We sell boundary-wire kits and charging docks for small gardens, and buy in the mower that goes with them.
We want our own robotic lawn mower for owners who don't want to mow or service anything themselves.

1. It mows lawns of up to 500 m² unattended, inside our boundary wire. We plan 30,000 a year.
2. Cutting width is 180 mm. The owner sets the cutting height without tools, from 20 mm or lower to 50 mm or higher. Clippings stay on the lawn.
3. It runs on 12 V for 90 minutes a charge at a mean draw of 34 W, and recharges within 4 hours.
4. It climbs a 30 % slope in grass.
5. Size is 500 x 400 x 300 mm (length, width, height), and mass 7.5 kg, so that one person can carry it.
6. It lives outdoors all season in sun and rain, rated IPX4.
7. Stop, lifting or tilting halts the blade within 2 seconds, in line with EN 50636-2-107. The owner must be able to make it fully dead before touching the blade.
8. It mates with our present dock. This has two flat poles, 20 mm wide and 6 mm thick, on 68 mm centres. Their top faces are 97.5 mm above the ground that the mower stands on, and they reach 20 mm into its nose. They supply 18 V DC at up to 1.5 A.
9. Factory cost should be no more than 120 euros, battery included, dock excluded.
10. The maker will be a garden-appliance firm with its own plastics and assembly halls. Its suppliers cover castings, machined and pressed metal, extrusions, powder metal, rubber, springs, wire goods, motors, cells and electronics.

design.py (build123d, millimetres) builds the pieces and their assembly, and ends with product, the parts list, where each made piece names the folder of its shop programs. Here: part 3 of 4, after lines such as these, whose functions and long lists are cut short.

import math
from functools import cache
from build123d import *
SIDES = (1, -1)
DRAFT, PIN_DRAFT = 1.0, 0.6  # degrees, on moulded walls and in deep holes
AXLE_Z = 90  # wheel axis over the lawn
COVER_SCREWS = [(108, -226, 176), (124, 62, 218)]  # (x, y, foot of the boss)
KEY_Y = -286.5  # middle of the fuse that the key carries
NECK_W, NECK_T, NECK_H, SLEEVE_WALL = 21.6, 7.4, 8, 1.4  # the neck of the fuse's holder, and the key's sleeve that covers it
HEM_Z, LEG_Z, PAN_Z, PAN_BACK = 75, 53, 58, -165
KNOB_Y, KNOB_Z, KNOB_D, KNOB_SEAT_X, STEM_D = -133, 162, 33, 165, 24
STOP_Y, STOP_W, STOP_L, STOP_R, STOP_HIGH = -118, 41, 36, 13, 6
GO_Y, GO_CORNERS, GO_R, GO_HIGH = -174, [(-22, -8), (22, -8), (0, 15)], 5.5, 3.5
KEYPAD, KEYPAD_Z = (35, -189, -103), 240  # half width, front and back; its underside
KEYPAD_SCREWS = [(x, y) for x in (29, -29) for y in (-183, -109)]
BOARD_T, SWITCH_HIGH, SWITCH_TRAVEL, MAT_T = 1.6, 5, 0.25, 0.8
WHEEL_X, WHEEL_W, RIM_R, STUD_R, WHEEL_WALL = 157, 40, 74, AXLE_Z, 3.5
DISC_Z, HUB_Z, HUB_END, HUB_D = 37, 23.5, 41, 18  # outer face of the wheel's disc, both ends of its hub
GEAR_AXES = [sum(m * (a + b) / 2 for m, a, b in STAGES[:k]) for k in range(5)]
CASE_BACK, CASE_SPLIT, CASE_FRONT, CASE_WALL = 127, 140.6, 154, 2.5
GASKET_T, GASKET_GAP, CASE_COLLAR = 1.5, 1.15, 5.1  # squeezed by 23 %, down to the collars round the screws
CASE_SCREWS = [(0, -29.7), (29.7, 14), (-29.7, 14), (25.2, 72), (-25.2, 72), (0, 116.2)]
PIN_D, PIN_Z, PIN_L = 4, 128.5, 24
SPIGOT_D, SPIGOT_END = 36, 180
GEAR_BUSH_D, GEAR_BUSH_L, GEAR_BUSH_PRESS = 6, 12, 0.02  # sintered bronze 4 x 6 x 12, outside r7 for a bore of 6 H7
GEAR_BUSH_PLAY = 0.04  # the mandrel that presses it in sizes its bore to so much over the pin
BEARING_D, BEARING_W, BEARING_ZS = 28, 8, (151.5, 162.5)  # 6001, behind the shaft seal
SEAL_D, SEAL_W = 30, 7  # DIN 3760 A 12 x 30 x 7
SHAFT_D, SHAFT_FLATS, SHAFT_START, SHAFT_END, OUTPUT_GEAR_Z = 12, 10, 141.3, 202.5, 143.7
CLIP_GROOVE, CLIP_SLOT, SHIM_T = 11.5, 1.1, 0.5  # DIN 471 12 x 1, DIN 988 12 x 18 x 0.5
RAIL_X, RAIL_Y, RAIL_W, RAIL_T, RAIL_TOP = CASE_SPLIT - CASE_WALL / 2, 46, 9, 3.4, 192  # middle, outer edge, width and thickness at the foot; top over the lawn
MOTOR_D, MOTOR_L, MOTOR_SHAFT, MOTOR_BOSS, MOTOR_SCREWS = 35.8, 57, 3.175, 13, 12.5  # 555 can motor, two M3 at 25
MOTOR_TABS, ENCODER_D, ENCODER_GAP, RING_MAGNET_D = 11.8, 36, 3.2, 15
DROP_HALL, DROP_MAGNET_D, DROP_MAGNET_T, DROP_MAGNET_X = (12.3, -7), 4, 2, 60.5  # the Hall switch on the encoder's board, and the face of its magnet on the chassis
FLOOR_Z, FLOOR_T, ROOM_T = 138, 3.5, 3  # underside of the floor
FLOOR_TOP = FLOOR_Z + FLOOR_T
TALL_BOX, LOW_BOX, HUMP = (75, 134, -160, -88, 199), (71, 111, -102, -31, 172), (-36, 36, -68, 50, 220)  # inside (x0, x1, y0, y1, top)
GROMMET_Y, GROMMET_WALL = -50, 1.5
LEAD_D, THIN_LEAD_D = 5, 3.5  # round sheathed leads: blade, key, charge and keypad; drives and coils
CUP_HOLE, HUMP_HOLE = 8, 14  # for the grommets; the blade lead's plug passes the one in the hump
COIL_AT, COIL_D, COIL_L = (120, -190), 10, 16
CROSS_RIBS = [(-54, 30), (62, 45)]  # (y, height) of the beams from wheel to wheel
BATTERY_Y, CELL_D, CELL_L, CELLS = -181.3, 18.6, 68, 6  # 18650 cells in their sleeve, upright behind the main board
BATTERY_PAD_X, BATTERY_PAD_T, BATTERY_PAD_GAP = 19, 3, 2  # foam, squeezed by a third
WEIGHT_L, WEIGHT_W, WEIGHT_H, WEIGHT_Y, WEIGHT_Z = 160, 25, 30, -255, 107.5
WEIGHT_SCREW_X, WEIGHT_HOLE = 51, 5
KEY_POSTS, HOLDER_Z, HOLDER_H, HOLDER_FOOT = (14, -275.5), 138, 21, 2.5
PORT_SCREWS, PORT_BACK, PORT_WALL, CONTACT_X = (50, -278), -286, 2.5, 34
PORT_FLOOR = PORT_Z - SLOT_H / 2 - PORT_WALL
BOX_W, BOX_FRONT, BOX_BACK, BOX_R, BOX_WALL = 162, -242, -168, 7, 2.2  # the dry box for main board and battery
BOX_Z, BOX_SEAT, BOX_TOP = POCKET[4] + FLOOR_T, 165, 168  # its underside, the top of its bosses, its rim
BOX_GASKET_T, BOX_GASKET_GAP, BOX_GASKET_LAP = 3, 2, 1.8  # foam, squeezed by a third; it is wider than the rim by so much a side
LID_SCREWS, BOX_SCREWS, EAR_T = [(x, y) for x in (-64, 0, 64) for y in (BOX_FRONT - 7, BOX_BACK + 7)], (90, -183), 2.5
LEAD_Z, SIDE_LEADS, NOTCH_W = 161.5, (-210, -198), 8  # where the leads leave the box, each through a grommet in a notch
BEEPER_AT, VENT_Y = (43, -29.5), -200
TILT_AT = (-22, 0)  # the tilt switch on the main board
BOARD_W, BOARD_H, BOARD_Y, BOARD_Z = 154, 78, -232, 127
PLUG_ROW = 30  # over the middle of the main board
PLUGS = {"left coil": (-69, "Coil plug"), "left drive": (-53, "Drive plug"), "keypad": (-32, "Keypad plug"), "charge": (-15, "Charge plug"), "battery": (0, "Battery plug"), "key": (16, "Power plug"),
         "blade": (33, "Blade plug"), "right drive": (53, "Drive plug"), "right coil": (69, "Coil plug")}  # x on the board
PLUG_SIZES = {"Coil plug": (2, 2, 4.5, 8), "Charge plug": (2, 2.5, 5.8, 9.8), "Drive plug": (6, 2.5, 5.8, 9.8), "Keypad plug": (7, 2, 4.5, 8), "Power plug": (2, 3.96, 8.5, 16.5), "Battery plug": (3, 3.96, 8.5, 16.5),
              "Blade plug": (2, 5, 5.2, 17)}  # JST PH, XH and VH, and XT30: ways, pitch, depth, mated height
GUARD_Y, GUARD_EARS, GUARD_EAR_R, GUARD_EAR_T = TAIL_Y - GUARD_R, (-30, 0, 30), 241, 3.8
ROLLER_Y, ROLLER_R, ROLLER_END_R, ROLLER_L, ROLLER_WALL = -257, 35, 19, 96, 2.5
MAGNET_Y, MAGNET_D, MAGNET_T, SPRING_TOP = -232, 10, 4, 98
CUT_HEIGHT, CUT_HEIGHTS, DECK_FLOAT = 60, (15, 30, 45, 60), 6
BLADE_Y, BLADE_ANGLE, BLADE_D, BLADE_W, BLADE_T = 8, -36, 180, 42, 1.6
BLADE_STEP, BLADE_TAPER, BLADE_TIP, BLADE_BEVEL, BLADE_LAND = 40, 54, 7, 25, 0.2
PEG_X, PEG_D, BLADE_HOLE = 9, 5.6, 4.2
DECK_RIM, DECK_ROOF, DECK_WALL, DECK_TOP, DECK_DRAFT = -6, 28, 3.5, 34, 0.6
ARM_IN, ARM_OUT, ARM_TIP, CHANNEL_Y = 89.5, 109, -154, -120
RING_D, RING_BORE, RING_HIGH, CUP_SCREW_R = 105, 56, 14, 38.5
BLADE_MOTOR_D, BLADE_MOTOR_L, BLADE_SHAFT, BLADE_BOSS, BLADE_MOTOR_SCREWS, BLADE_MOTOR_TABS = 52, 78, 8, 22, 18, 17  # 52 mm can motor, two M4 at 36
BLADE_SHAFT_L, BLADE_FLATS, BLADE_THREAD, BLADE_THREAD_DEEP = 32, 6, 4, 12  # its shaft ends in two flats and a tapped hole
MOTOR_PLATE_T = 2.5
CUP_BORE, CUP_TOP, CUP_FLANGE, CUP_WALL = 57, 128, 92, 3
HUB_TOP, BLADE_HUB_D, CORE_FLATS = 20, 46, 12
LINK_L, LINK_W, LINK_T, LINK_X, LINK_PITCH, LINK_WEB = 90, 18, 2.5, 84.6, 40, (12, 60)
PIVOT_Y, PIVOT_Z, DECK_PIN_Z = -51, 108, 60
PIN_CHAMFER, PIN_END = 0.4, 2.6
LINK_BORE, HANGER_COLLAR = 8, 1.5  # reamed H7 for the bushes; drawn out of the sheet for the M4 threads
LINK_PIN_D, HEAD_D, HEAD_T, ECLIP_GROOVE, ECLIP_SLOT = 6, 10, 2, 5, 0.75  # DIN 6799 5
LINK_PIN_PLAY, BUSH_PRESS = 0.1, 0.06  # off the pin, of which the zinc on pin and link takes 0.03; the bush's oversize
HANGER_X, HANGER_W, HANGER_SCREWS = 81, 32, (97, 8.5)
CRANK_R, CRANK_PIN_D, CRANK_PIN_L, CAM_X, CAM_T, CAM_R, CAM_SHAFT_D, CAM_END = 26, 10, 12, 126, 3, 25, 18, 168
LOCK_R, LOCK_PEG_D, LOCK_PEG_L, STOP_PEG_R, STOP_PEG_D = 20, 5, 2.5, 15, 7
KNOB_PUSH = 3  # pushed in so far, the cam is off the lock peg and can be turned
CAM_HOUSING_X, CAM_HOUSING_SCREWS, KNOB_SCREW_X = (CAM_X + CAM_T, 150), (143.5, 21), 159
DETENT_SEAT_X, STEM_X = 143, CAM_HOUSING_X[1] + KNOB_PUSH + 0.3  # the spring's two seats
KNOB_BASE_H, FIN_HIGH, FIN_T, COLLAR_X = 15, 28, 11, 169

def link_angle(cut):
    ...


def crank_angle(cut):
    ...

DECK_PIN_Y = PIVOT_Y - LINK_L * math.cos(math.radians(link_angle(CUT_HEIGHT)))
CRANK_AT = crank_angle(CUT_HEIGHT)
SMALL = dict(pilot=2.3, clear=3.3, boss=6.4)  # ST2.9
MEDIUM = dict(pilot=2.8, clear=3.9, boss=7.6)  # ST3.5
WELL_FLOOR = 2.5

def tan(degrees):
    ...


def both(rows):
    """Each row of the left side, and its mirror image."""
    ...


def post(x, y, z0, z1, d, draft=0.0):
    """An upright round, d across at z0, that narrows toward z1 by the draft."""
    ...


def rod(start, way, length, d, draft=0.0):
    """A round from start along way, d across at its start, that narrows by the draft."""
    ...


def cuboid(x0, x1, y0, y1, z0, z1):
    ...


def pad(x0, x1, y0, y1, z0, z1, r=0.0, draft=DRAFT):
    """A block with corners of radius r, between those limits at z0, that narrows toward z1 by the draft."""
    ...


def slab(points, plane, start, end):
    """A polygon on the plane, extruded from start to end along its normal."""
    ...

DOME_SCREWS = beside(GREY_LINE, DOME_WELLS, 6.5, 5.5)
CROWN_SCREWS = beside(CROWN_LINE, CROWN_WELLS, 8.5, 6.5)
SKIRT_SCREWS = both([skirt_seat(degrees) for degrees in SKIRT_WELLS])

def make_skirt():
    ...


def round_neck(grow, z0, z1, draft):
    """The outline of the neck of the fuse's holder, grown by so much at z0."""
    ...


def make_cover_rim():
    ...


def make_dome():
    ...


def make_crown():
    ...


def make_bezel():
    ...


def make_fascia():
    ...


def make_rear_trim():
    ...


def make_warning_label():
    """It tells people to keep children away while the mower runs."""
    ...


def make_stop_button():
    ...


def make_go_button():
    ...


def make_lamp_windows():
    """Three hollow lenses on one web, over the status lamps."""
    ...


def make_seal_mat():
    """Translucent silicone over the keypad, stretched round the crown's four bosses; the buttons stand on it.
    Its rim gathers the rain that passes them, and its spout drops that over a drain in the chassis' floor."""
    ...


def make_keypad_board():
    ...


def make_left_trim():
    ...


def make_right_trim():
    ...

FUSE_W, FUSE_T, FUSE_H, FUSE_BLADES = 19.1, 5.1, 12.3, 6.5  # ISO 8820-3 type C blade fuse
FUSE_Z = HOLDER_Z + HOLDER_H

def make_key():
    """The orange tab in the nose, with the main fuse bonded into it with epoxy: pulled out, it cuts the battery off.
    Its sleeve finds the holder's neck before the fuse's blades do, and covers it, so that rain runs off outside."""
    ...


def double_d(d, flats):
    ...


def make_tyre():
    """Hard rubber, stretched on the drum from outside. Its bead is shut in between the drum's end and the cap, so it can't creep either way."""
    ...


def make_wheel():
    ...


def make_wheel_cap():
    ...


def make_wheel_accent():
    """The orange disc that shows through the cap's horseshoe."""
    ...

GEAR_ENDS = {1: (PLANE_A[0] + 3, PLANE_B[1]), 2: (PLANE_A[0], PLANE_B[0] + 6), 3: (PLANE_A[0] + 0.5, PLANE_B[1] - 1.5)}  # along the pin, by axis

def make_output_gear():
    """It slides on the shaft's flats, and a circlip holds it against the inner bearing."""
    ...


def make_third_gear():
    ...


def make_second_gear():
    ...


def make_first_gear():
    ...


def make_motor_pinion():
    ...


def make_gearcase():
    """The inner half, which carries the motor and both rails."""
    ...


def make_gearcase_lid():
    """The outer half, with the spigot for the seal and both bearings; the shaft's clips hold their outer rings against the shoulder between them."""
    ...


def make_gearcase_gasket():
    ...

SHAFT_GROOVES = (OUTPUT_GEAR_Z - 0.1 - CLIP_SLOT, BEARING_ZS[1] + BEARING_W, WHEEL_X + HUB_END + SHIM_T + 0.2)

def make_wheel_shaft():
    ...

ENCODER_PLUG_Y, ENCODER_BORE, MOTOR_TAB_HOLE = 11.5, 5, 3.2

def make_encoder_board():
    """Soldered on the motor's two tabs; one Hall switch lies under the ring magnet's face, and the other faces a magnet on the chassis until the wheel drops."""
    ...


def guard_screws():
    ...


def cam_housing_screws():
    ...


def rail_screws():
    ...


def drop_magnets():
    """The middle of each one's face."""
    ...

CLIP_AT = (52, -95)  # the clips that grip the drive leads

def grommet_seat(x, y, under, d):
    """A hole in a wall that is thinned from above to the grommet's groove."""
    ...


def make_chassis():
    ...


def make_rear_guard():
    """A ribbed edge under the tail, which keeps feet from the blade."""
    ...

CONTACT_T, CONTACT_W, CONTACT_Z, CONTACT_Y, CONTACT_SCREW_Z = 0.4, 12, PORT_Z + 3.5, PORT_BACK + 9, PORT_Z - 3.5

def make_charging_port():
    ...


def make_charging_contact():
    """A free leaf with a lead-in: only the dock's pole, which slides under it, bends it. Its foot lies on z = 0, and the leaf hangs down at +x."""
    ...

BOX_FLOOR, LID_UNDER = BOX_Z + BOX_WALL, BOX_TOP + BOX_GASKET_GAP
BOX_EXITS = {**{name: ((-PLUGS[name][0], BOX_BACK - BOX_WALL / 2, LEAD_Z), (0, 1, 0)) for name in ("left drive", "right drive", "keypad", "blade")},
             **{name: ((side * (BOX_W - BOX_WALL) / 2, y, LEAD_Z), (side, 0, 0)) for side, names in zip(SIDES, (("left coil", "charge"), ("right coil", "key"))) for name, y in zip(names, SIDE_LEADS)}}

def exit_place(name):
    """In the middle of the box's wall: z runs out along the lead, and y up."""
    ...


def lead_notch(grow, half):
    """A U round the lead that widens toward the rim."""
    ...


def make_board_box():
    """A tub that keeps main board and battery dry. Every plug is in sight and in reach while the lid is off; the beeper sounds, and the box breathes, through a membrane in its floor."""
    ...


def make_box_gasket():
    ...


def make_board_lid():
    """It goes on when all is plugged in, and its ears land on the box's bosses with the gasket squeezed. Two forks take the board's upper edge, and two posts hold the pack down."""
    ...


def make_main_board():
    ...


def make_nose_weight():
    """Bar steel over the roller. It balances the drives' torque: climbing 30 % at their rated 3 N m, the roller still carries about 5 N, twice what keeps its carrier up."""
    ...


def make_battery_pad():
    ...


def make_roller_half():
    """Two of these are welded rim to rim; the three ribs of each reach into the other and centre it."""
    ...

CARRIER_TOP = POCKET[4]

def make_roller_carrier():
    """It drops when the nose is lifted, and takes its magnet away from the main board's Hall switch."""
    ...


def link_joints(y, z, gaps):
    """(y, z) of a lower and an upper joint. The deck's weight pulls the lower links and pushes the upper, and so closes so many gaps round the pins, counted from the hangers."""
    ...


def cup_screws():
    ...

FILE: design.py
def make_spindle_ring():
    """A ribbed guard round the hub; its screws also clamp the motor's cup to the deck."""
    top, foot = DECK_ROOF, DECK_ROOF - RING_HIGH
    with BuildPart() as ring:
        with BuildSketch(Plane.XZ):
            for r in (RING_D / 2 - 1.5, RING_D / 2 - 8, RING_BORE / 2 + 1.5):
                Polygon((r - 1.5, top), (r - 1.2, foot), (r + 1.2, foot), (r + 1.5, top), align=None)
            Polygon((RING_BORE / 2 + 1, top), (RING_BORE / 2 + 1, top - 2.5), (RING_D / 2 - 1, top - 2.5), (RING_D / 2 - 1, top), align=None)
        revolve(axis=Axis.Z)
        with PolarLocations(0, 4):
            add(pad(RING_BORE / 2 + 4, RING_D / 2 - 10.5, -13, 13, top + 1, top - 3.5, 2, 0) & (post(0, 0, 0, 40, RING_D - 21) - post(0, 0, 0, 40, RING_BORE + 8)), mode=Mode.SUBTRACT)
            add(pad(RING_BORE / 2 + 1.5, RING_D / 2 - 1.5, -1.2, 1.2, top, foot + 2, 0, 0.6))
        add([post(x, y, top - 3, top, MEDIUM["clear"]) for x, y in cup_screws()], mode=Mode.SUBTRACT)
    return ring.part


CUP_GASKET_T, CUP_GASKET_GAP, CUP_COLLAR = 2, 1.4, 6.4  # closed-cell foam, squeezed by 30 % down to the collars round the screws
MOTOR_FACE = DECK_ROOF + DECK_WALL + MOTOR_PLATE_T
CUP_Z = MOTOR_FACE + CUP_GASKET_GAP


def motor_plate_holes():
    """(x, y, d): for the motor's boss, its two screws and the cup's."""
    return [(0, 0, BLADE_BOSS + 0.2), *both([(BLADE_MOTOR_SCREWS, 0, 4.5)]), *((x, y, 4) for x, y in cup_screws())]


def make_motor_plate():
    """The blade motor is screwed to this alone, metal on metal. Its middle lies bare over the hub's vanes, whose draught takes the motor's heat."""
    with BuildPart() as plate:
        with BuildSketch():
            Circle(CUP_FLANGE / 2)
            for x, y, d in motor_plate_holes():
                with Locations((x, y)):
                    Circle(d / 2, mode=Mode.SUBTRACT)
        extrude(amount=MOTOR_PLATE_T)
    return plate.part


def make_motor_cup():
    with BuildPart() as cup:
        add([post(0, 0, CUP_Z, CUP_TOP, CUP_BORE + 2 * CUP_WALL, DRAFT), post(0, 0, CUP_Z, CUP_Z + CUP_WALL, CUP_FLANGE)])
        fillet(cup.faces().sort_by(Axis.Z)[-1].edges(), 5)
        add([post(x, y, CUP_Z + 1, CUP_Z + 12, MEDIUM["boss"], DRAFT) for x, y in cup_screws()])
        add([post(x, y, CUP_Z, CUP_Z - CUP_GASKET_GAP, CUP_COLLAR) for x, y in cup_screws()])
        with PolarLocations(0, 4, start_angle=45):
            add(pad(CUP_BORE / 2 + 0.5, CUP_SCREW_R - 2, -0.9, 0.9, CUP_Z + 1, CUP_Z + 10, 0, 0.6))
        room = post(0, 0, CUP_Z, CUP_TOP - CUP_WALL, CUP_BORE, DRAFT)
        add(room.fillet(2.5, room.faces().sort_by(Axis.Z)[-1].edges()), mode=Mode.SUBTRACT)
        add([grommet_seat(0, 0, CUP_TOP - CUP_WALL, CUP_HOLE), *(post(x, y, CUP_Z - CUP_GASKET_GAP, CUP_Z + 10.2, MEDIUM["pilot"] + 0.15, PIN_DRAFT) for x, y in cup_screws())], mode=Mode.SUBTRACT)
    return cup.part


def make_cup_gasket():
    with BuildPart() as gasket:
        with BuildSketch():
            Circle(CUP_FLANGE / 2)
            Circle(CUP_BORE / 2, mode=Mode.SUBTRACT)
            with Locations(*cup_screws()):
                Circle(CUP_COLLAR / 2 + 0.2, mode=Mode.SUBTRACT)
        extrude(amount=CUP_GASKET_T)
    return gasket.part


def core_outline():
    with BuildSketch(Plane.XY.offset(BLADE_T)) as outline:
        RegularPolygon(CORE_FLATS / 2, 6, major_radius=False, rotation=30)
    return outline.sketch.face()


def make_hub_core():
    """The flats of the motor's shaft drive it. The blade's screw goes into that shaft, and draws blade and core up against its shoulder."""
    with BuildPart() as core:
        extrude(core_outline(), amount=HUB_TOP - BLADE_T)
        extrude(double_d(BLADE_SHAFT + 0.06, BLADE_FLATS + 0.06), amount=HUB_TOP, mode=Mode.SUBTRACT)
    return core.part


def make_blade_hub():
    """Moulded over the core; its vanes sling grass off the spindle, and two pegs drive the blade."""
    with BuildPart() as hub:
        with BuildSketch(Plane.XZ):
            r, core = BLADE_HUB_D / 2, CORE_FLATS / 2
            Polygon((0, BLADE_T), (r, BLADE_T), (r - 0.25, 15), (r - 2.25, 15), (r - 2.5, BLADE_T + 3), (core + 3.3, BLADE_T + 3), (core + 3, HUB_TOP - 1), (0, HUB_TOP - 1), align=None)
        revolve(axis=Axis.Z)
        with PolarLocations(0, 6, start_angle=30):
            add(pad(CORE_FLATS / 2 + 1.5, BLADE_HUB_D / 2 - 1.2, -1, 1, BLADE_T + 1, 14, 0, 0.6))
        add([post(side * PEG_X, 0, BLADE_T, -0.4, PEG_D - 0.25, 2) for side in SIDES])
        extrude(core_outline(), amount=HUB_TOP, mode=Mode.SUBTRACT)
    return hub.part


def blade_outline():
    half = [(BLADE_STEP, -BLADE_W / 2), (BLADE_STEP, -BLADE_W / 2 + 1.5), (BLADE_TAPER, -BLADE_W / 2 + 1.5), (BLADE_D / 2, -BLADE_TIP / 2), (BLADE_D / 2, BLADE_TIP / 2),
            (BLADE_TAPER, BLADE_W / 2 - 1.5), (BLADE_STEP, BLADE_W / 2 - 1.5), (BLADE_STEP, BLADE_W / 2)]
    return half + [(-x, -y) for x, y in half]


def blade_edges():
    """The four slanted edges, each with the steel on its left; they are ground from above."""
    outline = blade_outline()
    return [(Vector(outline[k]), Vector(outline[k + 1])) for k in (2, 4, 10, 12)]


def make_blade():
    with BuildPart() as blade:
        with BuildSketch():
            Polygon(*blade_outline(), align=None)
            Circle(BLADE_HOLE / 2, mode=Mode.SUBTRACT)
            with Locations((PEG_X, 0), (-PEG_X, 0)):
                Circle(PEG_D / 2, mode=Mode.SUBTRACT)
        extrude(amount=BLADE_T)
        for a, b in blade_edges():
            way = (b - a).normalized()
            wedge = [(0, BLADE_LAND), (5, BLADE_LAND + 5 * tan(BLADE_BEVEL)), (-1, 3), (-1, BLADE_LAND)]
            add(slab(wedge, Plane(a, x_dir=(-way.Y, way.X, 0), z_dir=way), -12, (b - a).length + 12), mode=Mode.SUBTRACT)
    return blade.part


def link_outline():
    with BuildSketch() as outline:
        with Locations((LINK_L / 2, 0)):
            SlotCenterToCenter(LINK_L, LINK_W)
        with Locations((0, 0), (LINK_L, 0)):
            Circle(LINK_BORE / 2, mode=Mode.SUBTRACT)
    return outline.sketch.face()


def make_upper_link():
    with BuildPart() as link:
        extrude(link_outline(), amount=LINK_T, dir=(0, 0, 1))
    return link.part


WEB_DROP = LINK_W / 2 + 2 * LINK_T  # from the line of the pins down to the web's underside


def make_link_frame():
    """Both lower links and the web between them, which keeps the deck from tilting. It lies on its web; y runs back from the deck's pins."""
    outer = LINK_X + LINK_T
    with BuildPart() as frame:
        with BuildSketch(Plane.XZ.offset(-LINK_WEB[0])) as section:
            Polygon((outer, 0), (outer, WEB_DROP), (LINK_X, WEB_DROP), (LINK_X, LINK_T), (-LINK_X, LINK_T), (-LINK_X, WEB_DROP), (-outer, WEB_DROP), (-outer, 0), align=None)
            low = section.vertices().group_by(Axis.Y)
            fillet(low[0], 2 * LINK_T)
            fillet([v for v in section.vertices() if abs(v.Y - LINK_T) < 0.01 and abs(abs(v.X) - LINK_X) < 0.01], LINK_T)
        extrude(amount=LINK_WEB[0] - LINK_WEB[1])
        for x in (LINK_X, -outer):
            extrude(Plane((x, 0, WEB_DROP), x_dir=(0, 1, 0), z_dir=(1, 0, 0)) * link_outline(), amount=LINK_T, dir=(1, 0, 0))
    return frame.part


HANGER_HIGH = LOW_BOX[4] - PIVOT_Z  # from the lower pin to the top of the flange
HANGER_FLANGE = 25


def make_link_hanger():
    """It lies on its plate, with x up from the lower pin; the flange stands up at its top."""
    with BuildPart() as hanger:
        with BuildSketch(Plane.XZ) as side:
            Polygon((-10, 0), (HANGER_HIGH, 0), (HANGER_HIGH, HANGER_FLANGE), (HANGER_HIGH - LINK_T, HANGER_FLANGE), (HANGER_HIGH - LINK_T, LINK_T), (-10, LINK_T), align=None)
            fillet(side.vertices().sort_by_distance((HANGER_HIGH, 0))[0], 2 * LINK_T)
            fillet(side.vertices().sort_by_distance((HANGER_HIGH - LINK_T, LINK_T))[0], LINK_T)
        extrude(amount=HANGER_W / 2, both=True)
        fillet(hanger.edges().filter_by(Axis.Z).group_by(Axis.X)[0], 8)
        add([post(x, 0, 0, LINK_T, LINK_PIN_D) for x in (0, LINK_PITCH)], mode=Mode.SUBTRACT)
        for d, mode in ((4 + LINK_T, Mode.ADD), (4, Mode.SUBTRACT)):
            add([rod((HANGER_HIGH, side * HANGER_SCREWS[1], HANGER_SCREWS[0] - HANGER_X), (-1, 0, 0), LINK_T + HANGER_COLLAR, d) for side in SIDES], mode=mode)
    return hanger.part


DECK_PIN_X = LINK_X - 0.6  # where the head of a deck pin bears
PIN_GRIPS = {"deck": ARM_OUT + 1.4 - DECK_PIN_X, "hanger": LINK_X + LINK_T + 0.7 - HANGER_X}


def link_pin(grip):
    """Its head bears at z = 0; the groove takes a DIN 6799 5 clip."""
    r = (LINK_PIN_D - LINK_PIN_PLAY) / 2
    with BuildPart() as pin:
        with BuildSketch(Plane.XZ):
            Polygon((0, -HEAD_T), (HEAD_D / 2, -HEAD_T), (HEAD_D / 2, 0), (r, 0), (r, grip), (ECLIP_GROOVE / 2, grip), (ECLIP_GROOVE / 2, grip + ECLIP_SLOT),
                    (r, grip + ECLIP_SLOT), (r, grip + PIN_END), (0, grip + PIN_END), align=None)
        revolve(axis=Axis.Z)
        ends = pin.edges().filter_by(GeomType.CIRCLE).sort_by(Axis.Z)
        chamfer([ends[0], ends[-1]], PIN_CHAMFER)
    return pin.part


def make_deck_pin():
    return link_pin(PIN_GRIPS["deck"])


def make_hanger_pin():
    return link_pin(PIN_GRIPS["hanger"])


KNOB_PLANE = Plane((0, KNOB_Y, KNOB_Z), x_dir=(0, 1, 0), z_dir=(-1, 0, 0))  # cam, housing and knob: z runs outward, y points down
KNOB_SWING = CRANK_AT - crank_angle(CUT_HEIGHTS[0])


def polar(r, degrees):
    return r * math.cos(math.radians(degrees)), r * math.sin(math.radians(degrees))


def make_height_cam():
    """A disc with the crank pin that lifts the deck, a hole for the lock peg at each height, and a slot that ends its swing.
    The spring keeps it on the peg, so a falling deck can't turn it; pushed off the peg, it turns with 0.45 N m."""
    face = CAM_X + CAM_T
    crank = polar(CRANK_R, -CRANK_AT)
    with BuildPart() as cam:
        with BuildSketch(Plane.XY.offset(CAM_X)):
            Circle(CAM_R)
            with Locations(crank):
                Circle(CRANK_PIN_D / 2 + 2)
            with Locations(*[polar(LOCK_R, 90 - CRANK_AT + crank_angle(cut)) for cut in CUT_HEIGHTS]):
                Circle(LOCK_PEG_D / 2 + 0.15, mode=Mode.SUBTRACT)
            with BuildLine(mode=Mode.PRIVATE):
                swing = CenterArc((0, 0), STOP_PEG_R, -90 - KNOB_SWING, KNOB_SWING)
            SlotArc(swing, STOP_PEG_D + 0.3, mode=Mode.SUBTRACT)
        extrude(amount=CAM_T)
        add([post(0, 0, face, CAM_END, CAM_SHAFT_D, 0.55), post(*crank, CAM_X, CAM_X - CRANK_PIN_L, CRANK_PIN_D + 0.08, 0.55)])
        add([post(0, 0, CAM_END, KNOB_SCREW_X + 0.9, CAM_SHAFT_D - 6, 0.55), post(0, 0, CAM_X, KNOB_SCREW_X - 0.9, CAM_SHAFT_D - 5.4, 0.55), post(*crank, face, CAM_X - CRANK_PIN_L + 2.5, 5, 0.6)], mode=Mode.SUBTRACT)
        add(rod((0, -6.6, KNOB_SCREW_X), (0, 1, 0), 13.2, SMALL["boss"] - 0.4))  # across the hollow, for the knob's screw
        add([slab([(7.1, STEM_X + 1), (10, STEM_X + 1), (10, CAM_END), (6.9, CAM_END)], Plane.YZ, -6, 6), rod((0, 10, KNOB_SCREW_X), (0, -1, 0), 20, SMALL["pilot"])], mode=Mode.SUBTRACT)  # the flat that the knob drives
    return cam.part


def make_cam_housing():
    """The stop peg reaches through the cam's slot; a washer on its end ends the push, and keeps the cam in before the knob is on."""
    (inner, outer), floor, peg_end = CAM_HOUSING_X, KNOB_Z - FLOOR_Z, CAM_X - KNOB_PUSH
    with BuildPart() as housing:
        with BuildSketch(Plane.XY.offset(inner)):
            Circle(16)
            with Locations((0, floor / 2)):
                Rectangle(32, floor)
            with Locations((0, -STOP_PEG_R)):
                Circle(STOP_PEG_D / 2 + 2.5)
        extrude(amount=2.5)
        add([post(0, 0, inner, outer, 26.2, 0.8), pad(-1.2, 1.2, 10, floor + 1, inner, outer - 1, 0, 0.6), pad(-28, 28, floor - 0.03, floor + 3.1, inner, outer, 0, 0.55)])
        add([post(0, -STOP_PEG_R, inner, peg_end, STOP_PEG_D + 0.1, 0.6), post(0, LOCK_R, inner, inner - LOCK_PEG_L, LOCK_PEG_D)])
        chamfer(housing.edges().filter_by(GeomType.CIRCLE).filter_by_position(Axis.Z, inner - LOCK_PEG_L - 0.01, inner - LOCK_PEG_L + 0.01), 0.4)
        add([post(0, 0, inner, outer, CAM_SHAFT_D + 0.25, 0.55), post(0, 0, DETENT_SEAT_X, outer, DETENT_SPRING["outer"] + 0.5, -0.55)], mode=Mode.SUBTRACT)
        add([post(0, -STOP_PEG_R, peg_end, inner + 3.4, MEDIUM["pilot"] + 0.1, PIN_DRAFT), *(rod((y - KNOB_Y, floor - 1, -x), (0, 1, 0), 5, MEDIUM["clear"]) for x, y in cam_housing_screws())], mode=Mode.SUBTRACT)
    return housing.part


def knob_body(wall):
    base = KNOB_SEAT_X + 0.5
    with BuildPart() as grip:
        add(post(0, 0, base, base + KNOB_BASE_H - wall, KNOB_D - 2 * wall, 5))
        fillet(grip.faces().sort_by(Axis.Z)[-1].edges(), 4 - wall)
        for z, long, thick in ((base + 3, KNOB_D - 2, FIN_T + 3), (base + FIN_HIGH - wall, KNOB_D - 8, FIN_T - 2)):
            with BuildSketch(Plane.XY.offset(z)):
                RectangleRounded(long - 2 * wall - (0 if z > base + 3 else 1), thick - 2 * wall, 4 - wall)
        loft(ruled=True)
        fillet(grip.faces().sort_by(Axis.Z)[-1].edges(), 2.6 - wall * 0.9)
    return grip.part


def make_height_knob():
    start, base = STEM_X, KNOB_SEAT_X + 0.5
    with BuildPart() as knob:
        add(knob_body(0))
        add(post(0, 0, base, base + KNOB_BASE_H - 3.5, KNOB_D - 4.4, 3), mode=Mode.SUBTRACT)
        add(post(0, 0, start, base + KNOB_BASE_H - 3, STEM_D - 1, -0.8))
        bore = post(0, 0, start, base + FIN_HIGH, CAM_SHAFT_D - 0.1, 0.7) - slab([(7.25, start + 1), (12, start + 1), (12, 200), (6.65, 200)], Plane.YZ, -10, 10)
        add(bore & knob_body(2.2).fuse(post(0, 0, start, base + 1, STEM_D)), mode=Mode.SUBTRACT)
        add([rod((0, 13, KNOB_SCREW_X), (0, -1, 0), 6, SMALL["clear"]), rod((0, 13, KNOB_SCREW_X), (0, -1, 0), 2, 6.4)], mode=Mode.SUBTRACT)
    return knob.part


def closed_spring(outer, wire, length):
    with BuildPart() as spring:
        with BuildSketch():
            Circle(outer / 2)
            Circle(outer / 2 - wire, mode=Mode.SUBTRACT)
        extrude(amount=length)
    return spring.part


DETENT_SPRING = dict(outer=21.2, wire=1.3, active_coils=2, free_length=24)  # 22 N, and 26.5 pushed in
ROLLER_SPRING = dict(outer=8.5, wire=0.5, active_coils=14, free_length=35)  # 1 N, so that the light nose on a slope isn't taken for a lift


def make_detent_spring():
    return closed_spring(DETENT_SPRING["outer"], DETENT_SPRING["wire"], STEM_X - DETENT_SEAT_X)


def make_roller_spring():
    return closed_spring(ROLLER_SPRING["outer"], ROLLER_SPRING["wire"], SPRING_TOP - CARRIER_TOP)


# Bought parts
PAN_HEADS = {2.9: (5.5, 2.4), 3.5: (6.6, 2.9), 4.2: (8, 3.5), 3: (5.6, 2.4), 4: (8, 3.1)}  # across and high, by thread


def make_pan_screw(d, length):
    """ISO 7049 where it forms its own thread, ISO 7045 where that is metric; the metric screws come with a patch of threadlocker."""
    (across, high), point = PAN_HEADS[d], (0.12 * d, 0.38 * d) if d == int(d) else (0.8 * d, 0.1 * d)
    with BuildPart() as screw:
        with BuildSketch(Plane.XZ) as half:
            Polygon((0, -length), (point[1], -length), (d / 2, point[0] - length), (d / 2, 0), (across / 2, 0), (across / 2, high), (0, high), align=None)
            fillet(half.vertices().sort_by_distance((across / 2, high))[0], high / 2)
        revolve(axis=Axis.Z)
        with Locations((0, 0, high)):
            with PolarLocations(0, 2, angular_range=180):
                Box(d, d / 4, 1.2 * high, mode=Mode.SUBTRACT)
    return screw.part


def make_blade_screw():
    """ISO 7380 M4 x 12, with a patch of threadlocker."""
    with BuildPart() as screw:
        with BuildSketch(Plane.XZ):
            with BuildLine():
                Polyline((1.55, 2.2), (0, 2.2), (0, -12), (1.55, -12), (2, -11.5), (2, 0), (3.8, 0), (3.8, 0.35))
                RadiusArc((3.8, 0.35), (1.55, 2.2), -4.2)
            make_face()
        revolve(axis=Axis.Z)
        with BuildSketch(Plane.XY.offset(2.2)):
            RegularPolygon(1.25, 6, major_radius=False)
        extrude(amount=-1.4, mode=Mode.SUBTRACT)
    return screw.part


def make_ring(bore, outside, wide):
    with BuildPart() as ring:
        with BuildSketch():
            Circle(outside / 2)
            if bore:
                Circle(bore / 2, mode=Mode.SUBTRACT)
        extrude(amount=wide)
    return ring.part


def make_gear_pin():
    with BuildPart() as pin:
        add(post(0, 0, 0, PIN_L, PIN_D))
        chamfer(pin.edges().filter_by(GeomType.CIRCLE), 0.4)
    return pin.part


def make_circlip():
    """DIN 471 12 x 1, as it sits in its groove."""
    inner, lug = CLIP_GROOVE / 2, 3.3
    with BuildPart() as clip:
        with BuildSketch():
            with Locations((0, 0.35)):
                Circle(inner + 1.45)
            with Locations((-3.35, -3.5), (3.35, -3.5)):
                Rectangle(3.4, inner + lug, align=(Align.CENTER, Align.MAX))
            Circle(inner + lug, mode=Mode.INTERSECT)
            Circle(inner, mode=Mode.SUBTRACT)
            Rectangle(3.3, 12, align=(Align.CENTER, Align.MAX), mode=Mode.SUBTRACT)
            with Locations((-3.35, -6.5), (3.35, -6.5)):
                Circle(0.85, mode=Mode.SUBTRACT)
        extrude(amount=1)
    return clip.part


def make_e_clip():
    """DIN 6799 5."""
    with BuildPart() as clip:
        with BuildSketch():
            Circle(5.5)
            Circle(ECLIP_GROOVE / 2, mode=Mode.SUBTRACT)
            Rectangle(6, 4.1, align=(Align.MIN, Align.CENTER), mode=Mode.SUBTRACT)
        extrude(amount=0.7)
    return clip.part


def make_link_bush():
    """6 x 8 x 4, with the bore that it has in a hole of 8 H7; its flange seats on z = 0."""
    outer = (LINK_BORE + BUSH_PRESS) / 2
    with BuildPart() as bush:
        with BuildSketch(Plane.XZ):
            Polygon((LINK_PIN_D / 2, -3), (outer - 0.3, -3), (outer, -2.5), (outer, 0), (6, 0), (6, 1), (LINK_PIN_D / 2 + 0.3, 1), (LINK_PIN_D / 2, 0.7), align=None)
        revolve(axis=Axis.Z)
    return bush.part


def make_shaft_seal():
    """Its air side lies on z = 0."""
    r, outer = SHAFT_D / 2, SEAL_D / 2
    with BuildPart() as seal:
        with BuildSketch(Plane.XZ):
            Polygon((outer - 0.4, 0), (outer, 0.7), (outer, SEAL_W - 0.7), (outer - 0.4, SEAL_W), (outer - 1.6, SEAL_W), (outer - 1.6, 2), (r + 2.1, 2), (r + 1.8, 3), (r + 2.5, 5.5), (r + 2.1, 6.6), (r + 1.6, 6.6), (r, 5), (r + 1.4, 2), (r + 1.5, 0), align=None)
        revolve(axis=Axis.Z)
    return seal.part


def make_slot_grommet(d):
    """It comes on its lead, which it grips, and is pushed down into its notch; the lid's gasket closes over it."""
    with BuildPart() as grommet:
        add(lead_notch(1.3, BOX_WALL / 2 + 1.5) - cuboid(-10, 10, -10, 10, -BOX_WALL / 2 - 0.25, BOX_WALL / 2 + 0.25))
        add(lead_notch(0, BOX_WALL))
        Hole(d / 2)
    return grommet.part


def make_grommet(hole):
    """For the blade's lead and a wall of 1.5, whose outer face lies on z = 0; it is pushed in by its cone."""
    r, bore, under = hole / 2, LEAD_D / 2, -GROMMET_WALL
    with BuildPart() as grommet:
        with BuildSketch(Plane.XZ) as half:
            Polygon((bore, 1.8), (bore, under - 2.5), (r - 0.4, under - 2.5), (r + 0.7, under - 0.4), (r + 0.7, under), (r, under), (r, 0), (r + 2, 0), (r + 2, 1.8), align=None)
            fillet(half.vertices().group_by(Axis.Y)[-1], 0.7)
        revolve(axis=Axis.Z)
    return grommet.part


def can_motor(d, length, shaft, boss, screws, thread, tabs):
    """Its front lies on z = 0, and the can behind it."""
    with BuildPart() as motor:
        add(post(0, 0, 0, 7 - length, d))
        fillet(motor.faces().sort_by(Axis.Z)[-1].edges(), 0.9)
        add([post(0, 0, 7 - length, -length, d - 1), post(0, 0, 0, 4.5, boss), post(0, 0, -length, -length - 3, boss)])
        add([cuboid(side * tabs - 0.2, side * tabs + 0.2, -1.4, 1.4, -length, -length - 6) for side in SIDES])
        add([post(0, 0, 5, -length - 3, shaft + 0.04), *(post(side * screws, 0, 0, -6, thread) for side in SIDES)], mode=Mode.SUBTRACT)
    return motor.part


def make_drive_motor():
    return can_motor(MOTOR_D, MOTOR_L, MOTOR_SHAFT, MOTOR_BOSS, MOTOR_SCREWS, 3, MOTOR_TABS)


def make_blade_motor():
    return can_motor(BLADE_MOTOR_D, BLADE_MOTOR_L, BLADE_SHAFT, BLADE_BOSS, BLADE_MOTOR_SCREWS, 4, BLADE_MOTOR_TABS)


def make_motor_shaft(d, front, back):
    with BuildPart() as shaft:
        add(post(0, 0, front, -back, d))
        chamfer(shaft.edges().filter_by(GeomType.CIRCLE), 0.2)
    return shaft.part


def make_blade_motor_shaft():
    shoulder = MOTOR_FACE - HUB_TOP
    with BuildPart() as shaft:
        add(make_motor_shaft(BLADE_SHAFT, BLADE_SHAFT_L, BLADE_MOTOR_L + 2))
        add([cuboid(side * BLADE_FLATS / 2, side * BLADE_SHAFT, -BLADE_SHAFT, BLADE_SHAFT, shoulder, BLADE_SHAFT_L) for side in SIDES], mode=Mode.SUBTRACT)
        add(post(0, 0, BLADE_SHAFT_L, BLADE_SHAFT_L - BLADE_THREAD_DEEP, BLADE_THREAD), mode=Mode.SUBTRACT)
    return shaft.part


def make_switch_body():
    """Tactile switch 6 x 6 x 5."""
    with BuildPart() as body:
        add([cuboid(-3, 3, -3, 3, 0, 3.5), *(cuboid(-4.5, 4.5, y - 0.35, y + 0.35, 0, 0.3) for y in (-2.25, 2.25))])
        add(post(0, 0, 2.7 - SWITCH_TRAVEL, 3.5, 3.7), mode=Mode.SUBTRACT)
    return body.part


def make_switch_button():
    with BuildPart() as button:
        add(post(0, 0, 2.7, SWITCH_HIGH, 3.5))
        chamfer(button.faces().sort_by(Axis.Z)[-1].edges(), 0.15)
    return button.part


def make_battery():
    """Six 18650 cells side by side in a sleeve, 3S2P, with their protection board and thermistor."""
    with BuildPart() as pack:
        with BuildSketch():
            SlotOverall(CELLS * CELL_D, CELL_D)
        extrude(amount=CELL_L)
    return pack.part


def fuse_blades(play):
    return [cuboid(side * 4.65 - 2.6 - play, side * 4.65 + 2.6 + play, -0.33, 0.33, 0, -FUSE_BLADES - play) for side in SIDES]


def make_fuse():
    with BuildPart() as fuse:
        add([cuboid(-FUSE_W / 2, FUSE_W / 2, -FUSE_T / 2, FUSE_T / 2, 0, FUSE_H), *fuse_blades(0)])
    return fuse.part


def make_fuse_holder():
    """Its mouth lies on z = 0, on top of the neck; the foot with two screw holes reaches back."""
    x, y = KEY_POSTS[0], KEY_POSTS[1] - KEY_Y
    with BuildPart() as holder:
        add([pad(-12, 12, -6, 6, -HOLDER_H, -NECK_H, 1.5, 0), round_neck(0, -NECK_H, 0, 0).moved(Pos(0, -KEY_Y)), pad(-x - 6, x + 6, 2, y + 6, -HOLDER_H, HOLDER_FOOT - HOLDER_H, 3, 0)])
        add([*fuse_blades(0.2), *(post(side * x, y, -HOLDER_H, 0, MEDIUM["clear"]) for side in SIDES)], mode=Mode.SUBTRACT)
    return holder.part


def make_plug(name):
    """A keyed header with its plug in it."""
    ways, pitch, deep, high = PLUG_SIZES[name]
    half = (ways - 1) * pitch / 2 + (2.6 if name == "Blade plug" else pitch * 0.97)
    with BuildPart() as plug:
        add([cuboid(-half, half, -deep / 2, deep / 2, 0, high * 0.7), cuboid(0.6 - half, half - 0.6, 0.7 - deep / 2, deep / 2 - 0.7, 0, high)])
        add(cuboid(-pitch / 2, pitch / 2, -deep / 2, 0.7 - deep / 2, high * 0.3, high), mode=Mode.SUBTRACT)
    return plug.part


def make_tilt_switch():
    """A ball in a closed case; it leaves its contacts when the mower leans too far."""
    with BuildPart() as switch:
        add(cuboid(-5, 5, -5, 5, 0, 10))
    return switch.part


def make_pickup_coil():
    with BuildPart() as coil:
        add(post(0, 0, 0, COIL_L, COIL_D))
        fillet(coil.edges().filter_by(GeomType.CIRCLE), 0.8)
    return coil.part


def facing(point, way, across=None):
    """A place whose z points that way."""
    return Plane(point, x_dir=across, z_dir=way).location


UP, DOWN, AHEAD, BACK, LEFT, RIGHT = (0, 0, 1), (0, 0, -1), (0, -1, 0), (0, 1, 0), (1, 0, 0), (-1, 0, 0)
FLIP = Rot(0, 180, 0)
DRIVES = [facing((0, 0, AXLE_Z), (side, 0, 0), (0, side, 0)) for side in SIDES]
WHEELS = [facing((side * WHEEL_X, 0, AXLE_Z), (side, 0, 0), BACK) for side in SIDES]
MOTORS = [drive * Pos(0, GEAR_AXES[4], CASE_BACK) for drive in DRIVES]
ENCODERS = [motor * Pos(0, 0, -MOTOR_L - ENCODER_GAP) * FLIP for motor in MOTORS]
SPINDLE = Pos(0, BLADE_Y, CUT_HEIGHT)
BLADE_MOTOR = SPINDLE * Pos(0, 0, MOTOR_FACE) * FLIP
ROTOR = SPINDLE * Rot(0, 0, BLADE_ANGLE)
BOARD = facing((0, BOARD_Y, BOARD_Z), BACK, RIGHT)
KNOB = KNOB_PLANE.location
LINK_TILT = link_angle(CUT_HEIGHT)
HANGER_PINS, HANGER_BUSHES = (link_joints(PIVOT_Y, PIVOT_Z, gaps) for gaps in (1, 2))
DECK_BUSHES, DECK_PINS = (link_joints(DECK_PIN_Y, CUT_HEIGHT + DECK_PIN_Z, gaps) for gaps in (2, 3))
KEYPAD_PLUG_Y = -133


def plugs(kind):
    return [BOARD * Pos(x, PLUG_ROW, BOARD_T) for x, name in PLUGS.values() if name == kind]


def outward(pins, x):
    return [facing((side * x, y, z), (side, 0, 0), UP) for y, z in pins for side in SIDES]


def cable_way(*points, body="frame"):
    """Points (x, y, z, direction) on one body."""
    return [[body, list(p[:3]), list(p[3])] for p in points]


def from_plug(name):
    """The x of a plug on the main board, and its lead's first point."""
    x, kind = PLUGS[name]
    return -x, cable_way((-x, BOARD_Y + BOARD_T + PLUG_SIZES[kind][3], BOARD_Z + PLUG_ROW, BACK))


def through_wall(name):
    at, way = BOX_EXITS[name]
    return cable_way(*((*(Vector(at) + Vector(way) * far), way) for far in (-BOX_WALL / 2, BOX_WALL + 1)))


def out_behind(name):
    """Over the battery, through the box's back, and down to the floor, where water drips off."""
    x, start = from_plug(name)
    return x, start + through_wall(name) + cable_way((x, -132, FLOOR_TOP + 3, BACK))


def round_box(name, side):
    """Under the other leads to the box's end, through it, down, and forward past the nose weight."""
    (x, start), y = from_plug(name), SIDE_LEADS[1]
    inside = cable_way((x + side * 17, y, 151.5, (side, 0, -0.25)), (side * 48, y, 150, (side, 0, 0)))
    return start + inside + through_wall(name) + cable_way((side * 99, y, 145, DOWN), (side * 93, y - 18, 127, (-0.2 * side, -1, 0)), (side * 90, -255, 130, AHEAD))

def leads():
    cables = []
    lead = lambda d, colour, points: cables.append({"d": d, "finish": f"{colour} rubber", "through": points})
    x, start = from_plug("battery")
    lead(4, "red", start + cable_way((x, BATTERY_Y - 12.5, BOX_FLOOR + CELL_L + 12.5, BACK), (x, BATTERY_Y, BOX_FLOOR + CELL_L, DOWN)))
    lead(LEAD_D, "red", round_box("key", -1) + cable_way((-70, -278, 135, (1, -0.25, 0.1)), (-12, KEY_Y, FUSE_Z - 14, LEFT)))
    fork, fork_way = (72, -277, 122), (-1, -0.3, -0.3)  # where the charge lead's sheath ends
    lead(LEAD_D, "black", round_box("charge", 1) + cable_way((*fork, fork_way)))
    x, start = out_behind("keypad")
    loop = cable_way((x, -104, 152, (0, 1, 0.7)), (x, -90, 176, UP), (x - 4, -107, 194, AHEAD))  # slack, to lift the cover off
    lead(LEAD_D, "grey", start + loop + cable_way((2, KEYPAD_PLUG_Y, 215, UP), (0, KEYPAD_PLUG_Y, KEYPAD_Z - PLUG_SIZES["Keypad plug"][3], UP)))
    x, start = out_behind("blade")
    roof, cup, rear = HUMP[4] + ROOM_T, CUT_HEIGHT + CUP_TOP, CUT_HEIGHT + MOTOR_FACE + BLADE_MOTOR_L
    climb = cable_way((x + 8, -104, 172, (0.3, 0.5, 1)), (-4, -84, roof, (0.2, 0.1, 1)), (0, GROMMET_Y - 16, roof + 18, BACK), (0, GROMMET_Y, roof + 2, DOWN), (0, GROMMET_Y, HUMP[4] - 5, DOWN))
    slack = cable_way((0, GROMMET_Y, 194, DOWN), (12, GROMMET_Y + 9, 179, (4, 3, 0)))
    down = cable_way((24, GROMMET_Y + 18, 194, UP), (12, BLADE_Y - 14, cup + 21, (-0.6, 1, 0)), (0, BLADE_Y, cup + 2, DOWN), (0, BLADE_Y, rear + 3, DOWN), body="deck")
    lead(LEAD_D, "black", start + climb + slack + down)
    for side, name in zip(SIDES, ("left", "right")):
        lead(1.8, "red" if side > 0 else "black", cable_way((side, BLADE_Y, rear + 10.5, DOWN), (side * 7, BLADE_Y, rear + 5, (side, 0, 0)), (side * BLADE_MOTOR_TABS, BLADE_Y, rear + 5, (side, 0, 0)), body="deck"))
        across = cable_way((*fork[:2], fork[2] + side, fork_way), *([(0, -288, 114, RIGHT)] if side < 0 else []))
        foot = CONTACT_Y + CONTACT_T + 0.9
        lead(1.8, "red" if side > 0 else "black", across + cable_way((side * CONTACT_X, foot, 104, DOWN), (side * CONTACT_X, foot, CONTACT_SCREW_Z + 3, DOWN)))
        x, start = from_plug(f"{name} coil")
        lead(THIN_LEAD_D, "grey", start + through_wall(f"{name} coil") + cable_way((side * 106, -207, 146, (0.4 * side, 0.3, -1)), (side * COIL_AT[0], COIL_AT[1], 90, DOWN), (side * COIL_AT[0], COIL_AT[1], PAN_Z + FLOOR_T + COIL_L, DOWN)))
        x, start = out_behind(f"{name} drive")
        mouth, (clip_x, clip_y), (beam_y, beam) = CASE_BACK - MOTOR_L - ENCODER_GAP - BOARD_T - PLUG_SIZES["Drive plug"][3], CLIP_AT, CROSS_RIBS[0]
        run = cable_way((side * clip_x, clip_y - 6, FLOOR_TOP + 8, BACK), (side * clip_x, clip_y + 6, FLOOR_TOP + 8, BACK), (side * 48, beam_y, FLOOR_TOP + beam + 6, (0, 1, 0.6)))
        unit = cable_way((side * 42, -14, 200, (0, 1, 0.4)), (side * mouth, 0, AXLE_Z + GEAR_AXES[4] + ENCODER_PLUG_Y, (side, 0, 0)), body=f"{name} drive")
        lead(THIN_LEAD_D, "black", start + run + unit)
    return cables


def copies(name, *numbers):
    """The names of these copies, or of the first so many."""
    return [f"{name}-{k}" for k in (numbers if len(numbers) > 1 else range(1, numbers[0] + 1))]


def put(names, way=UP, travel=40):
    return {"put": [names] if isinstance(names, str) else names, "from": list(way), "travel": travel}


def drive_steps(k):
    """One drive unit, built on the bench."""
    side = SIDES[k - 1]
    out, inward, own = (side, 0, 0), (-side, 0, 0), lambda name, count: [f"{name}-{(k - 1) * count + n + 1}" for n in range(count)]
    bearings = list(zip(own("Bearing outer ring", 2), own("Bearing inner ring", 2)))
    return [{"group": f"encoder {k}", "steps": [{"put": [f"Encoder board-{k}"]}, put(f"Encoder plug-{k}", inward, 15)]},
            {"group": f"motor {k}", "steps": [{"put": [f"Drive motor-{k}", f"Drive motor shaft-{k}"]}, put(f"Motor pinion-{k}", out, 15), put(f"@encoder {k}", inward, 15), put(f"Ring magnet-{k}", inward, 15)]},
            {"group": f"output {k}", "steps": [{"put": [f"Wheel shaft-{k}"]}, put(f"Output gear-{k}", inward, 20), put(f"Gear circlip-{k}", inward, 15)]},
            {"group": f"third gear {k}", "steps": [{"put": [f"Third gear-{k}"]}, put(f"Gear bush-{k}", out, 15)]},
            {"group": f"lid {k}", "steps": [{"put": [f"Gearcase lid-{k}"]}, put(list(bearings[0]), inward, 30), put(list(bearings[1]), out, 30), put(f"@output {k}", inward, 70), put(f"Bearing circlip-{k}", out, 40), put(f"Shaft seal-{k}", out, 35)]},
            {"group": f"drive {k}", "steps": [{"put": [f"Gearcase-{k}"]}, put(f"@motor {k}", inward, 30), put(own("Motor screw", 2), out, 25), put(own("Gear pin", 3), out, 30), put(f"First gear-{k}", out, 30), put(f"@third gear {k}", out, 30),
                                              put(f"Second gear-{k}", out, 30), put(f"Gearcase gasket-{k}", out, 30), put(f"@lid {k}", out, 30), put(own("Gearcase screw", 6), out, 30)]}]


def drive_unit(k):
    """All of one drive unit that doesn't turn."""
    counts = {"Gearcase": 1, "Gearcase lid": 1, "Gearcase gasket": 1, "Gearcase screw": 6, "Gear pin": 3, "Bearing outer ring": 2, "Shaft seal": 1, "Drive motor": 1, "Motor screw": 2, "Encoder board": 1, "Encoder plug": 1}
    return [f"{name}-{(k - 1) * count + n + 1}" for name, count in counts.items() for n in range(count)]


def wheel_steps(k):
    out = (SIDES[k - 1], 0, 0)
    return [{"group": f"wheel {k}", "steps": [{"put": [f"Wheel-{k}"]}, put(f"Tyre-{k}", out, 45)]}, put(f"@wheel {k}", out, 50),
            *(put(f"{name}-{k}", out, 50) for name in ("Wheel shim", "Wheel circlip", "Wheel accent", "Wheel cap"))]


def lift_angle(cut):
    return link_angle(cut) - LINK_TILT


def height_moves(start, end, steps=12):
    """The knob is pushed in, turned from one cutting height to another and let go, and the deck rides on its cam."""
    cuts = [start + (end - start) * (k + 1) / steps for k in range(steps)]
    turn = [{"move": {"height knob.turn": crank_angle(cut) - CRANK_AT, "deck lift": lift_angle(cut if cut == end else cut + 0.2)}, "seconds": 0.08, "steady": True} for cut in cuts]
    return [{"move": {"height knob.slide": KNOB_PUSH}, "seconds": 0.15}, *turn, {"move": {"height knob.slide": 0}, "seconds": 0.15}]


def made(folder, material, finish, **more):
    return {"folder": folder, "material": material, "finish": finish, **more}


def bought(name, material, finish, grams, **more):
    return {"bought": name, "material": material, "finish": finish, "grams": grams, **more}


def tapped(d, pitch, places, way, deep):
    return [{"male": False, "d": d, "pitch": pitch, "from": list(p), "to": list(Vector(p) + Vector(way) * deep)} for p in places]


if __name__ == "__main__":
    wheel, tyre, wheel_cap, wheel_accent, wheel_shaft = make_wheel(), make_tyre(), make_wheel_cap(), make_wheel_accent(), make_wheel_shaft()
    gearcase, gearcase_lid, gearcase_gasket, gear_pin, gear_bush = make_gearcase(), make_gearcase_lid(), make_gearcase_gasket(), make_gear_pin(), make_ring(PIN_D + GEAR_BUSH_PLAY, GEAR_BUSH_D + GEAR_BUSH_PRESS, GEAR_BUSH_L)
    output_gear, third_gear, second_gear, first_gear, motor_pinion = make_output_gear(), make_third_gear(), make_second_gear(), make_first_gear(), make_motor_pinion()
    drive_motor, drive_motor_shaft, encoder_board, ring_magnet = make_drive_motor(), make_motor_shaft(MOTOR_SHAFT, 13, MOTOR_L + 10), make_encoder_board(), make_ring(MOTOR_SHAFT - 0.03, RING_MAGNET_D, 3)
    inner_ring, outer_ring, shaft_seal, circlip, shim = make_ring(SHAFT_D, 17.1, BEARING_W), make_ring(17.1, BEARING_D, BEARING_W), make_shaft_seal(), make_circlip(), make_ring(SHAFT_D, 18, SHIM_T)
    upper_link, link_hanger, deck_pin, hanger_pin, link_bush, e_clip = make_upper_link(), make_link_hanger(), make_deck_pin(), make_hanger_pin(), make_link_bush(), make_e_clip()
    roller_half, charging_contact, pickup_coil, stop_washer = make_roller_half(), make_charging_contact(), make_pickup_coil(), make_ring(4.3, 12, 1)
    battery_pad, rail_washer, drop_magnet = make_battery_pad(), make_ring(5.3, 15, 1.2), make_ring(0, DROP_MAGNET_D, DROP_MAGNET_T)
    slot_grommet = {d: make_slot_grommet(d) for d in (LEAD_D, THIN_LEAD_D)}
    switch_body, switch_button, plug = make_switch_body(), make_switch_button(), {name: make_plug(name) for name in PLUG_SIZES}
    screw = {size: make_pan_screw(*size) for size in ((2.9, 6.5), (2.9, 9.5), (2.9, 13), (3.5, 9.5), (3.5, 13), (3.5, 19), (4.2, 16), (4.2, 45), (3, 6), (4, 8))}
    assembly = Compound(children=[
        Location() * make_chassis(),  # Chassis-1
        Location() * make_skirt(),  # Skirt-1
        Location() * make_cover_rim(),  # Cover rim-1
        Location() * make_dome(),  # Dome-1
        Location() * make_crown(),  # Crown-1
        Location() * make_bezel(),  # Bezel-1
        Location() * make_fascia(),  # Fascia-1
        Location() * make_rear_trim(),  # Rear trim-1
        Location() * make_warning_label(),  # Warning label-1
        Location() * make_left_trim(),  # Left trim-1
        Location() * make_right_trim(),  # Right trim-1
        Location() * make_stop_button(),  # Stop button-1
        Location() * make_go_button(),  # Go button-1
        Location() * make_lamp_windows(),  # Lamp windows-1
        Location() * make_seal_mat(),  # Seal mat-1
        Pos(0, 0, KEYPAD_Z) * make_keypad_board(),  # Keypad board-1
        Pos(0, STOP_Y, KEYPAD_Z + BOARD_T) * switch_body,  # Stop switch body-1
        Pos(0, GO_Y, KEYPAD_Z + BOARD_T) * switch_body,  # Go switch body-1
        Pos(0, STOP_Y, KEYPAD_Z + BOARD_T) * switch_button,  # Stop switch button-1
        Pos(0, GO_Y, KEYPAD_Z + BOARD_T) * switch_button,  # Go switch button-1
        *[place * plug["Keypad plug"] for place in (*plugs("Keypad plug"), Pos(0, KEYPAD_PLUG_Y, KEYPAD_Z) * FLIP)],  # Keypad plug
        *[facing((x, y, KEYPAD_Z), DOWN) * screw[2.9, 9.5] for x, y in KEYPAD_SCREWS],  # Keypad screw
        *[facing((x, y, seat - WELL_FLOOR), DOWN) * screw[3.5, 9.5] for x, y, seat in CROWN_SCREWS],  # Crown screw
        *[facing((x, y, seat - WELL_FLOOR), DOWN) * screw[3.5, 9.5] for x, y, seat in DOME_SCREWS],  # Dome screw
        *[facing((x, y, foot - FLOOR_T), DOWN) * screw[4.2, 16] for x, y, foot in both(COVER_SCREWS)],  # Cover screw
        *[Pos(x, y, seat) * screw[4.2, 16] for x, y, seat in SKIRT_SCREWS],  # Skirt screw
        Location() * make_key(),  # Safety key-1
        Pos(0, KEY_Y, FUSE_Z) * make_fuse(),  # Fuse-1
        Pos(0, KEY_Y, FUSE_Z) * make_fuse_holder(),  # Fuse holder-1
        *[Pos(x, y, HOLDER_Z + HOLDER_FOOT) * screw[3.5, 13] for x, y in both([KEY_POSTS])],  # Holder screw
        Location() * make_charging_port(),  # Charging port-1
        *[facing((side * CONTACT_X, CONTACT_Y, CONTACT_SCREW_Z), BACK, UP) * charging_contact for side in SIDES],  # Charging contact
        *[facing((side * CONTACT_X, CONTACT_Y + CONTACT_T, CONTACT_SCREW_Z), BACK) * screw[2.9, 6.5] for side in SIDES],  # Contact screw
        *[Pos(x, y, PORT_FLOOR + 3) * screw[2.9, 9.5] for x, y in both([PORT_SCREWS])],  # Port screw
        Location() * make_rear_guard(),  # Rear guard-1
        *[facing((x, y, FLOOR_Z - GUARD_EAR_T), DOWN) * screw[3.5, 13] for x, y in guard_screws()],  # Guard screw
        Location() * make_board_box(),  # Board box-1
        Pos(-BEEPER_AT[0], VENT_Y, BOX_FLOOR) * make_ring(0, 10, 0.3),  # Vent patch-1
        *[exit_place(name) * slot_grommet[LEAD_D] for name in ("blade", "key", "charge", "keypad")],  # Lead grommet
        *[exit_place(f"{side} {use}") * slot_grommet[THIN_LEAD_D] for use in ("drive", "coil") for side in ("left", "right")],  # Thin lead grommet
        Pos(0, (BOX_FRONT + BOX_BACK) / 2, LID_UNDER - BOX_GASKET_T) * make_box_gasket(),  # Box gasket-1
        Location() * make_board_lid(),  # Board lid-1
        *[Pos(x, y, BOX_SEAT + EAR_T) * screw[2.9, 9.5] for x, y in LID_SCREWS],  # Lid screw
        BOARD * make_main_board(),  # Main board-1
        *[place * plug["Coil plug"] for place in plugs("Coil plug")],  # Coil plug
        *[place * plug["Drive plug"] for place in plugs("Drive plug")],  # Drive plug
        *[place * plug["Power plug"] for place in plugs("Power plug")],  # Power plug
        *[place * plug["Blade plug"] for place in plugs("Blade plug")],  # Blade plug
        *[place * plug["Charge plug"] for place in plugs("Charge plug")],  # Charge plug
        *[place * plug["Battery plug"] for place in plugs("Battery plug")],  # Battery plug
        BOARD * Pos(*TILT_AT, BOARD_T) * make_tilt_switch(),  # Tilt switch-1
        *[Pos(x, y, BOX_SEAT) * screw[3.5, 13] for x, y in both([BOX_SCREWS])],  # Box screw
        *[Pos(x, y, PAN_Z + FLOOR_T) * pickup_coil for x, y in both([COIL_AT])],  # Pick-up coil
        *[Pos(side * BATTERY_PAD_X, BATTERY_Y, BOX_FLOOR + CELL_L) * battery_pad for side in SIDES],  # Battery pad
        Pos(0, BATTERY_Y, BOX_FLOOR) * make_battery(),  # Battery-1
        Pos(0, WEIGHT_Y, WEIGHT_Z) * make_nose_weight(),  # Nose weight-1
        *[Pos(side * WEIGHT_SCREW_X, WEIGHT_Y, WEIGHT_Z + WEIGHT_H) * screw[4.2, 45] for side in SIDES],  # Weight screw
        *[drive * gearcase for drive in DRIVES],  # Gearcase
        *[drive * gearcase_lid for drive in DRIVES],  # Gearcase lid
        *[drive * Pos(0, 0, CASE_SPLIT + (GASKET_GAP - GASKET_T) / 2) * gearcase_gasket for drive in DRIVES],  # Gearcase gasket
        *[drive * Pos(x, y, CASE_SPLIT + GASKET_GAP + CASE_WALL) * screw[2.9, 13] for drive in DRIVES for x, y in CASE_SCREWS],  # Gearcase screw
        *[Pos(x, y, RAIL_TOP) * rail_washer for x, y in rail_screws()],  # Drive washer
        *[Pos(x, y, RAIL_TOP + 1.2) * screw[4.2, 16] for x, y in rail_screws()],  # Drive screw
        *[facing(place, (-place[0], 0, 0)) * drop_magnet for place in drop_magnets()],  # Drop magnet
        *[motor * drive_motor for motor in MOTORS],  # Drive motor
        *[motor * drive_motor_shaft for motor in MOTORS],  # Drive motor shaft
        *[motor * Pos(side * MOTOR_SCREWS, 0, CASE_WALL) * screw[3, 6] for motor in MOTORS for side in SIDES],  # Motor screw
        *[encoder * encoder_board for encoder in ENCODERS],  # Encoder board
        *[encoder * Pos(0, ENCODER_PLUG_Y, BOARD_T) * plug["Drive plug"] for encoder in ENCODERS],  # Encoder plug
        *[encoder * Pos(0, 0, BOARD_T + 2) * ring_magnet for encoder in ENCODERS],  # Ring magnet
        *[drive * Pos(0, GEAR_AXES[4], 0) * motor_pinion for drive in DRIVES],  # Motor pinion
        *[drive * Pos(0, GEAR_AXES[3], 0) * first_gear for drive in DRIVES],  # First gear
        *[drive * Pos(0, GEAR_AXES[2], 0) * second_gear for drive in DRIVES],  # Second gear
        *[drive * Pos(0, GEAR_AXES[1], 0) * third_gear for drive in DRIVES],  # Third gear
        *[drive * Pos(0, GEAR_AXES[1], (sum(GEAR_ENDS[1]) - GEAR_BUSH_L) / 2) * gear_bush for drive in DRIVES],  # Gear bush
        *[drive * Pos(0, GEAR_AXES[k], PIN_Z) * gear_pin for drive in DRIVES for k in GEAR_ENDS],  # Gear pin
        *[drive * output_gear for drive in DRIVES],  # Output gear
        *[drive * wheel_shaft for drive in DRIVES],  # Wheel shaft
        *[drive * Pos(0, 0, z) * inner_ring for drive in DRIVES for z in BEARING_ZS],  # Bearing inner ring
        *[drive * Pos(0, 0, z) * outer_ring for drive in DRIVES for z in BEARING_ZS],  # Bearing outer ring
        *[drive * Pos(0, 0, SHAFT_GROOVES[0]) * circlip for drive in DRIVES],  # Gear circlip
        *[drive * Pos(0, 0, SHAFT_GROOVES[1]) * circlip for drive in DRIVES],  # Bearing circlip
        *[drive * Pos(0, 0, SPIGOT_END) * FLIP * shaft_seal for drive in DRIVES],  # Shaft seal
        *[place * wheel for place in WHEELS],  # Wheel
        *[place * tyre for place in WHEELS],  # Tyre
        *[place * Pos(0, 0, HUB_END) * shim for place in WHEELS],  # Wheel shim
        *[drive * Pos(0, 0, SHAFT_GROOVES[2]) * circlip for drive in DRIVES],  # Wheel circlip
        *[place * wheel_accent for place in WHEELS],  # Wheel accent
        *[place * wheel_cap for place in WHEELS],  # Wheel cap
        Location() * make_roller_carrier(),  # Roller carrier-1
        *[facing((0, ROLLER_Y, ROLLER_R), (side, 0, 0), BACK) * roller_half for side in SIDES],  # Roller half
